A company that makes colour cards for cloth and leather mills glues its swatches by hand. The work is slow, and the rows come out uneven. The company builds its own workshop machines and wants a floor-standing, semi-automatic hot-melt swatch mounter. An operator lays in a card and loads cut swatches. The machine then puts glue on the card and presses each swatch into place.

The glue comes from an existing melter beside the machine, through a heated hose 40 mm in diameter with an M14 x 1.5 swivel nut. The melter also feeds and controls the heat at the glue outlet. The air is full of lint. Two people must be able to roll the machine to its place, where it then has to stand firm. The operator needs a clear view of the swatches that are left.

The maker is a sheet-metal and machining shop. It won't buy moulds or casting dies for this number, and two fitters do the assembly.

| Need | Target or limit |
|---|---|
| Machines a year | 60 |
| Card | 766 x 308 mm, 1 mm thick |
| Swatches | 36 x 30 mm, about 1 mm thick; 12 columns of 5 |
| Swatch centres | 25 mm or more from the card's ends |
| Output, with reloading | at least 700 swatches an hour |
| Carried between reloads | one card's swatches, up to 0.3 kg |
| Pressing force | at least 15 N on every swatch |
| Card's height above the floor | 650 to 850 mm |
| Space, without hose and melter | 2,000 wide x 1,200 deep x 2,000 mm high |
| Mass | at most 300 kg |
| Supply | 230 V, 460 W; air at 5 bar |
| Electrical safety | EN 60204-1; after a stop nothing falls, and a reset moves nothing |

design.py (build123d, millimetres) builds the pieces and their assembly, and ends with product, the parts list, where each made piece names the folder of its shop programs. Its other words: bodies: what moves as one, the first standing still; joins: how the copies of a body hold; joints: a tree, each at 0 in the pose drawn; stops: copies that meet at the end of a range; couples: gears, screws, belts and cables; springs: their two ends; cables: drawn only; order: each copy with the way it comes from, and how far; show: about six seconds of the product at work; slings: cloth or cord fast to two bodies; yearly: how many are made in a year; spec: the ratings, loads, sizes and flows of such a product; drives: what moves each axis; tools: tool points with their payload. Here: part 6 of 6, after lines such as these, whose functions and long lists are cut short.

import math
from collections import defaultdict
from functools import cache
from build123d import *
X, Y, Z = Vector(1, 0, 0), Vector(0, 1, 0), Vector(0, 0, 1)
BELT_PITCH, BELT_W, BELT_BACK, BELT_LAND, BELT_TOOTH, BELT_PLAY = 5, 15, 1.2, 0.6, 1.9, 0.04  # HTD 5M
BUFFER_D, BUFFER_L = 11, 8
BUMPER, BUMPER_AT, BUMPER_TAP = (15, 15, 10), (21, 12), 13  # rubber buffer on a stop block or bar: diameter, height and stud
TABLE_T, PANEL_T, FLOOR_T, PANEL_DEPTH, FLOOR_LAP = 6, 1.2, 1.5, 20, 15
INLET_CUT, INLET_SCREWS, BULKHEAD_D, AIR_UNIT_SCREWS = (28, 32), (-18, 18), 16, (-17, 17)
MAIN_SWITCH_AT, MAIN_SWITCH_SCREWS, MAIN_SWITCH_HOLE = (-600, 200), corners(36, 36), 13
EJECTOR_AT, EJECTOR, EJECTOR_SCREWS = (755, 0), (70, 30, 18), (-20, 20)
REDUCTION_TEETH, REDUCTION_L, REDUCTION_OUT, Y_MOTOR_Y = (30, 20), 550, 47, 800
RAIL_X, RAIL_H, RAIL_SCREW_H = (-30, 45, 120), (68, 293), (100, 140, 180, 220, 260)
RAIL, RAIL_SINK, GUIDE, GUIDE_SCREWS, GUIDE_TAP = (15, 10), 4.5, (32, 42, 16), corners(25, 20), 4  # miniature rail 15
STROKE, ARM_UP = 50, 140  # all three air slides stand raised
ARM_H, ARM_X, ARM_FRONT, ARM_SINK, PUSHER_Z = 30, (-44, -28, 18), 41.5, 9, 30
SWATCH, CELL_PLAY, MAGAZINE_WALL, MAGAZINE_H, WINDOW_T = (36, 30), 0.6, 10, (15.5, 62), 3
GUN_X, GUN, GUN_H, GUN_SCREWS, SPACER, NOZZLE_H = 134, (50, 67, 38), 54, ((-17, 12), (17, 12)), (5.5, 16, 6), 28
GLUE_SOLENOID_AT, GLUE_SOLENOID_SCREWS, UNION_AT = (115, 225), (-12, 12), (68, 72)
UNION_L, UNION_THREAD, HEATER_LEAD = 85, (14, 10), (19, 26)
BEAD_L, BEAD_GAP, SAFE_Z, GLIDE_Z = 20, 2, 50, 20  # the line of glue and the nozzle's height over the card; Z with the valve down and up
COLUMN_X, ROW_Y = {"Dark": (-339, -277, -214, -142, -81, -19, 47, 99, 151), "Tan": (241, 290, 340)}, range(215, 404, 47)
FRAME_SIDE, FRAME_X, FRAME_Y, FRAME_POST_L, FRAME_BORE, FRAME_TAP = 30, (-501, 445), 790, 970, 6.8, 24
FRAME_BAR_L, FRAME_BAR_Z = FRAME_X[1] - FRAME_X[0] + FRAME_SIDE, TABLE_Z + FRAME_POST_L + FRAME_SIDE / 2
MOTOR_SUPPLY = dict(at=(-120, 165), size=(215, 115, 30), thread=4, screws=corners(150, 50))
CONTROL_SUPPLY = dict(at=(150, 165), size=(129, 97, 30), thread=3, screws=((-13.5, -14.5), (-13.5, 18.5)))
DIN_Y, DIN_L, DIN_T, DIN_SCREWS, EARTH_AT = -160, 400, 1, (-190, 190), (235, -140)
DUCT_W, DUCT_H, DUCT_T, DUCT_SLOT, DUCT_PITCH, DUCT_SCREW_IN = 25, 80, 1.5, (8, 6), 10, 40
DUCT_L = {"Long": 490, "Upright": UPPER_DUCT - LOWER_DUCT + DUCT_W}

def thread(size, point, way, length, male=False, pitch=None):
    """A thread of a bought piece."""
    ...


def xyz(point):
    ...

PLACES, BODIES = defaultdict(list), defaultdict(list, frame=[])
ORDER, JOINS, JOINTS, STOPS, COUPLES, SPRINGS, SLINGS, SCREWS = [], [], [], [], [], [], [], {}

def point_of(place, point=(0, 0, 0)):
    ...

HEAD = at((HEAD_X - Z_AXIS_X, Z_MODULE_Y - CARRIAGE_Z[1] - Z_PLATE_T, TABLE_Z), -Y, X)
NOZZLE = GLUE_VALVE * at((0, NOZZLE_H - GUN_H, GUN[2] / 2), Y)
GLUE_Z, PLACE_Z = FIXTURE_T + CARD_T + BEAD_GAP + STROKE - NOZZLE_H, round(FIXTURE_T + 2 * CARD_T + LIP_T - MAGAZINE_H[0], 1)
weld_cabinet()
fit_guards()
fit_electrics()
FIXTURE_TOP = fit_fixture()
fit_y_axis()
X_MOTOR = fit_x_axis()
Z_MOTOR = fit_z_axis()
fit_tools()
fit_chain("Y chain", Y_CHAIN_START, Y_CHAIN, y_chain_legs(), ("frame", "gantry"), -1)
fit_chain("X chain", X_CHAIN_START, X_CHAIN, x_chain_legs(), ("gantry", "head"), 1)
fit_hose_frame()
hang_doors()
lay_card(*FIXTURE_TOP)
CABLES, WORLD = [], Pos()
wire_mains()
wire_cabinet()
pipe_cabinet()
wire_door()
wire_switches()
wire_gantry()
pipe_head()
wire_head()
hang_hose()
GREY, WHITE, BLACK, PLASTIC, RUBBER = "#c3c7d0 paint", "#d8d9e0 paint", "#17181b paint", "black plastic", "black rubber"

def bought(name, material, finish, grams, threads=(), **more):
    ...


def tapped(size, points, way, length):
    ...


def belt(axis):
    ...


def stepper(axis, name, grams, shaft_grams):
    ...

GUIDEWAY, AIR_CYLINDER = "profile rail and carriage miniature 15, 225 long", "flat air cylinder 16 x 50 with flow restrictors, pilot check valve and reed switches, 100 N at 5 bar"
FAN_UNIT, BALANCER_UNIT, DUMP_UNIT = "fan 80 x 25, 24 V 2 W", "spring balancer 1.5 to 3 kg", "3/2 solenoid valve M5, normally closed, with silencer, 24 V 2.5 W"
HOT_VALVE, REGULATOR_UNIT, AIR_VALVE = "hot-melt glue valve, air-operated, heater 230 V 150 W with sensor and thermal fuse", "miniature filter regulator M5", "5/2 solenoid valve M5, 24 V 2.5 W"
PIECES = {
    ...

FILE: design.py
    **{f"{axis} belt": belt(axis) for axis in "XYZ"},
    "Reduction belt": bought(f"timing belt HTD {REDUCTION_L}-5M-{BELT_W}", "rubber", RUBBER, 29, flexible=True),
    "Buffer": bought("polyurethane buffer 11 x 8, M5 inside", "rubber", "#1f8fd6 rubber", 0.8, [thread(5, (0, 0, 0), Z, BUFFER_L - 1.5)]),
    "Rubber buffer": bought("rubber buffer 15 x 15, stud M4 x 10", "rubber", RUBBER, 5, [thread(4, (0, 0, 0), -Z, BUMPER[2], True)]),
    "Motor coupling": bought("jaw coupling 25 x 30 with clamp hubs, bores 8 and 10", "aluminium", "aluminium", 32),
    "Shaft coupling": bought("jaw coupling 34 x 30 with clamp hubs, bores 10 and 12", "aluminium", "#1c5a3c paint", 60),
    **stepper("Y", "NEMA stepper motor 34, 86 x 80, shaft 12 with key, 4.5 N m, 48 V 4.2 A", 2240, 58),
    **stepper("X", "NEMA stepper motor 23, 56 x 82, D shaft 8, 2.4 N m, 48 V 3 A", 1100, 20),
    **stepper("Z", "NEMA stepper motor 23, 56 x 82, D shaft 8, 2.4 N m, 48 V 3 A, with spring brake 2 N m, 24 V 5 W", 1400, 20),
    "Home sensor": bought("inductive proximity sensor, flat, 24 V, NPN, range 5", "ABS", "#8d9096 plastic", 20),
    "X chain": bought("drag chain 22 x 28, pitch 25, with end brackets and strain relief", "PA6", PLASTIC, 285, flexible=True),
    "Y chain": bought("drag chain 25 x 55, pitch 35, with end brackets and strain relief", "PA6", PLASTIC, 330, flexible=True),
    "Rail": bought(GUIDEWAY, "steel", "steel", 240),
    "Guide block": bought(GUIDEWAY, "steel", "steel", 65, tapped(3, [(*p, GUIDE[2]) for p in GUIDE_SCREWS], -Z, GUIDE_TAP)),
    "Air cylinder": bought(AIR_CYLINDER, "aluminium", BLACK, 155),
    "Piston rod": bought(AIR_CYLINDER, "steel", "chrome", 35, [thread(5, (0, 0, 0), -Z, 10, True)]),
    "Glue valve": bought(HOT_VALVE, "aluminium", "#7d8082 paint", 380),
    "Glue valve fittings": bought(HOT_VALVE, "aluminium", "aluminium", 190, [thread(UNION_THREAD[0], (*UNION_AT, GUN[2] / 2), Y, UNION_THREAD[1], True, 1.5)]),
    "Nozzle": bought(HOT_VALVE, "brass", "brass", 11),
    "Glue solenoid": bought("fast 5/2 solenoid valve M5, 24 V 5 W", "aluminium", "#b9b494 paint", 85),
    "Hose union": bought("heated hose's cuff with swivel nut M14 x 1.5", "silicone", RUBBER, 150, [thread(UNION_THREAD[0], (0, 0, 0), Z, UNION_THREAD[1], pitch=1.5)]),
    "Air valve": bought(AIR_VALVE, "aluminium", "aluminium", 55),
    "Port plug": bought("push-in plug for a 4 mm fitting", "PA6", PLASTIC, 0.3),
    "Valve coil": bought(AIR_VALVE, "PA6", PLASTIC, 35),
    "Dump valve": bought(DUMP_UNIT, "aluminium", "aluminium", 22),
    "Dump coil": bought(DUMP_UNIT, "PA6", PLASTIC, 12),
    "Head regulator": bought(REGULATOR_UNIT, "aluminium", "aluminium", 80),
    "Regulator knob": bought(REGULATOR_UNIT, "ABS", PLASTIC, 15),
    "Filter bowl": bought(REGULATOR_UNIT, "PC", PLASTIC, 20),
    "Junction box": bought("distribution box for sensors and valves, 24 V, with plug-in terminals", "PA6", PLASTIC, 40),
    "Frame cap": bought("end cap for profile 30 x 30", "PA6", PLASTIC, 3),
    "Corner bracket": bought("die-cast corner bracket for profile 30 x 30", "aluminium", "aluminium", 26),
    "Hanger": bought("steel cable tie 4 x 200", "stainless steel 304", "blackened steel", 4, flexible=True),
    "Balancer": bought(BALANCER_UNIT, "aluminium", "#e08a14 paint", 520),
    "Balancer dial": bought(BALANCER_UNIT, "ABS", "#d07a10 plastic", 25),
    "Balancer hook": bought("ball stop and ferrule for a 2 mm cord", "aluminium", "blackened steel", 6),
    "Motor supply": bought("enclosed power supply 230 V to 48 V 7.3 A, 350 W", "aluminium", "aluminium", 760, tapped(4, MOTOR_SUPPLY["screws"], Z, 4)),
    "Control supply": bought("enclosed power supply 230 V to 24 V 4.5 A, 108 W", "aluminium", "aluminium", 340, tapped(3, CONTROL_SUPPLY["screws"], Z, 4)),
    "Stepper driver": bought("stepper driver 48 V, 5.6 A peak, with enable input", "aluminium", BLACK, 280),
    "Motion controller": bought("three-axis dispensing controller 24 V 6 W, 16 inputs, 8 outputs", "steel", "#3a3d44 paint", 480),
    "DIN rail": bought(f"top-hat rail 35 x 7.5, {DIN_L} long", "steel", "zinc steel", 145),
    "Breaker": bought("circuit breaker, two poles, C6, 230 V", "PA6", "white plastic", 220),
    "Contactor": bought("contactor 9 A, coil 24 V 3 W", "PA6", "#3a3d44 plastic", 330),
    "Safety relay": bought("emergency stop relay 24 V 2 W with reset input and four contacts", "PA6", "#e0b81e plastic", 180),
    "Terminal strip": bought("terminal strip for top-hat rail, finger-safe, 28 poles, 2.5 mm2", "PA6", "#9a9da3 plastic", 240),
    "Earth terminal": bought("ring terminal M4 for the earth wire", "brass", "brass", 0.3),
    "Mains inlet": bought("IEC 60320 C14 inlet with fuse, 250 V 6.3 A", "PA6", PLASTIC, 28),
    "Air inlet": bought("push-in bulkhead fitting for 8 mm tube", "brass", "chrome", 36, [thread(BULKHEAD_D, (0, 0, 0), -Z, 16, True, 1)]),
    "Melter socket": bought("circular panel socket 16 mm, 2 poles", "zinc", "chrome", 25, [thread(BULKHEAD_D, (0, 0, 0), -Z, 16, True, 1)]),
    "Bulkhead nut": bought("panel nut M16 x 1", "brass", "chrome", 2.8, [thread(BULKHEAD_D, (0, 0, -PANEL_T), -Z, 3, pitch=1)]),
    "Air unit": bought("filter regulator G1/4 with gauge and lockable shut-off valve", "aluminium", "aluminium", 480, tapped(4, [(x, 0) for x in AIR_UNIT_SCREWS], Z, 9)),
    "Ejector": bought("vacuum ejector, nozzle 1.0, 24 l/min, with solenoid valve 24 V 1 W and vacuum switch", "PBT-GF30", PLASTIC, 75, tapped(4, [(x, 0) for x in EJECTOR_SCREWS], Z, 9)),
    "Vacuum fitting": bought("push-in fitting M6 for 6 mm tube", "brass", "chrome", 11, [thread(6, (0, 0, 0), Z, 6, True)]),
    "Main switch": bought("main switch, two poles, 230 V 20 A, with terminal shroud", "PA6", "#3a3d44 plastic", 130, tapped(4, [(*p, -PANEL_T) for p in MAIN_SWITCH_SCREWS], -Z, 10)),
    "Main switch knob": bought("padlock handle with front plate 48 x 48", "PA6", "#c8142d plastic", 25),
    **{f"{kind} duct": bought(f"slotted wiring duct {DUCT_W} x {DUCT_H} with adhesive back, {length} long", "PVC", "#9a9da3 plastic", round(0.2 * length)) for kind, length in DUCT_L.items()},
    **{f"{kind} duct lid": bought(f"snap-on lid for wiring duct {DUCT_W}, {length} long", "PVC", "#9a9da3 plastic", round(0.06 * length)) for kind, length in DUCT_L.items()},
    "Card": bought("colour card 766 x 308", "card", "#e4e6ee paint", 170, prop=True),
    "Dark swatch": bought("cloth swatch 36 x 30, dark", "fabric", "#33302f paint", 0.4, prop=True),
    "Tan swatch": bought("cloth swatch 36 x 30, tan", "fabric", "#9a7550 paint", 0.4, prop=True),
}


def axis_drive(axis, rated, speed, **more):
    """Half the holding torque is taken as rated. The controller's ramps are 2 m/s2."""
    return {"joint": axis, "by": [f"{axis} motor-1", f"{axis} motor shaft-1"], "rated": rated, "peak": 2 * rated, "speed": speed, **more}


def go_to(tool, x, y):
    """Moves the gantry so that a tool stands over a point of the card."""
    return {"X": round(x - tool.X, 1), "Y": round(y - tool.Y, 1)}


def mount_swatch(side, x, y):
    """One cycle. The valve goes down and lays a line of glue between where the lips will be. The magazine is set down on it, and the pad presses the stack
    while the glue sets. The pad lets go before the head lifts: the glue draws the lowest swatch off the lips, and the separators keep the rest."""
    press = {f"{side} pusher": STROKE, f"{side} plunger": -PLACE_Z}
    return [
        {"move": {**go_to(NOZZLE.position, x, y - BEAD_L / 2), "valve lift": STROKE}, "seconds": 1.45},
        {"move": {"Z": GLUE_Z}, "seconds": 0.1},
        {"move": go_to(NOZZLE.position, x, y + BEAD_L / 2), "seconds": 0.25},
        {"move": {"valve lift": 0}, "seconds": 0.25},
        {"move": {**go_to(OUTLETS[side], x, y), "Z": GLIDE_Z}, "seconds": 0.45},
        {"move": {"Z": PLACE_Z}, "seconds": 0.2},
        {"move": press, "seconds": 0.3},
        {"move": press, "seconds": 0.5},
        {"move": dict.fromkeys(press, 0), "seconds": 0.3},
        {"move": {"Z": SAFE_Z}, "seconds": 0.4},
    ]


AIR_DRIVES = (("left pusher", 85, 100, 200), ("right pusher", 85, 100, 200), ("valve lift", 70, 85, 250))  # at 5 bar; the lift pulls with its rod's side
OUTLETS = {side: point_of(HEAD, (x, MAGAZINE_H[0], PUSHER_Z)) for side, x in zip(("left", "right"), RAIL_X)}

product = {
    "name": "Semi-automatic hot-melt swatch mounter",
    "yearly": 60,
    "pieces": PIECES,
    "bodies": dict(BODIES),
    "joins": JOINS,
    "joints": JOINTS,
    "stops": STOPS,
    "couples": COUPLES,
    "springs": SPRINGS,
    "slings": SLINGS,
    "drives": [
        axis_drive("Y", 210, 400),
        axis_drive("X", 75, 500),
        axis_drive("Z", 75, 150, brake=True),
        *[{"joint": name, "by": [f"Air cylinder-{k}", f"Piston rod-{k}"], "rated": rated, "peak": peak, "speed": speed} for k, (name, rated, peak, speed) in enumerate(AIR_DRIVES, 1)],
    ],
    "tools": [
        {"on": "Nozzle-1", "at": xyz(NOZZLE.position), "payload_kg": 0},
        *[{"on": f"Magazine-{k}", "at": xyz(outlet), "payload_kg": 0.15} for k, outlet in enumerate(OUTLETS.values(), 1)],
    ],
    # 230 V, 2 A: inlet with its fuse, main switch on the rear panel, two-pole breaker, then the 24 V supply, and the 48 V supply through the contactor. All terminals are finger-safe.
    # Earth: from the inlet to a stud of its own on the welded cabinet, and from two more studs to the backplate and the centre door. The studs are masked in coating.
    # 48 V, 7.3 A, from the motor supply to three 5.6 A drivers, each with a step and direction cable from the controller:
    #   driver 1: Y motor, 4.2 A, by a 7 mm cable on the tray under the table
    #   driver 2: X motor, 3 A, by two 5 mm cables through the Y chain
    #   driver 3: Z motor, 3 A, by a 7 mm cable through both chains
    # 24 V, 4.5 A, from the control supply over the terminal strip to controller (0.3 A), stop relay (0.1 A), output board (0.8 A), dump valve (0.1 A), fan (0.1 A) and lamp:
    #   output board, channels 1 to 5: three air valves (0.1 A each), glue solenoid (0.2 A) and Z brake (0.2 A), by the 8 mm cable through both chains and the junction box
    #   controller, sixth output and one input: the ejector's valve and its vacuum switch, by a 4 mm lead; no cycle starts without air and a card that is held down
    #   controller, seventh output, for at least 0.2 A: the dump valve's minus, over the strip; a stop switches it off, and only the operator's start switches it on, so a reset lets no air to the head
    #   controller inputs: stop relay; X and Y home and limit switches by 4 mm leads; Z home switch and reed switches by the 8 mm cable; melter ready; green buttons, selector and pendant over the strip
    # Stop button and reset button work the stop relay. On a stop its four contacts open at once:
    #   1: the contactor, which cuts the 48 V supply
    #   2: the three drivers' enable, so the motors are dead before the supply has run down
    #   3: the plus of the Z brake, the glue solenoid and the dump valve: the brake closes, the glue valve shuts by its spring, and the head's air is shut off and vented
    #   4: the controller's stop input: it ends the program, and leaves the three 5/2 valves as they stand, so no cylinder makes a stroke
    # The glue valve's heater and sensor are fed and earthed from the melter through the hose. There are no encoders: the steppers run open-loop from the home switches, and a limit switch ends the program.
    "cables": CABLES,
    "order": ORDER,
    "show": [
        {"move": {"Z": SAFE_Z}, "seconds": 0.4},
        *mount_swatch("left", COLUMN_X["Dark"][2], ROW_Y[1]),
        *mount_swatch("right", COLUMN_X["Tan"][0], ROW_Y[3]),
        {"move": {"X": 0, "Y": 0}, "seconds": 0.6},
        {"move": {"Z": 0}, "seconds": 0.35},
    ],
    "spec": {
        "size": [None, None, FRAME_BAR_Z + FRAME_SIDE / 2],
        "grams": 250000,
        "volts": 230,
        "watts": 460,
    },
}
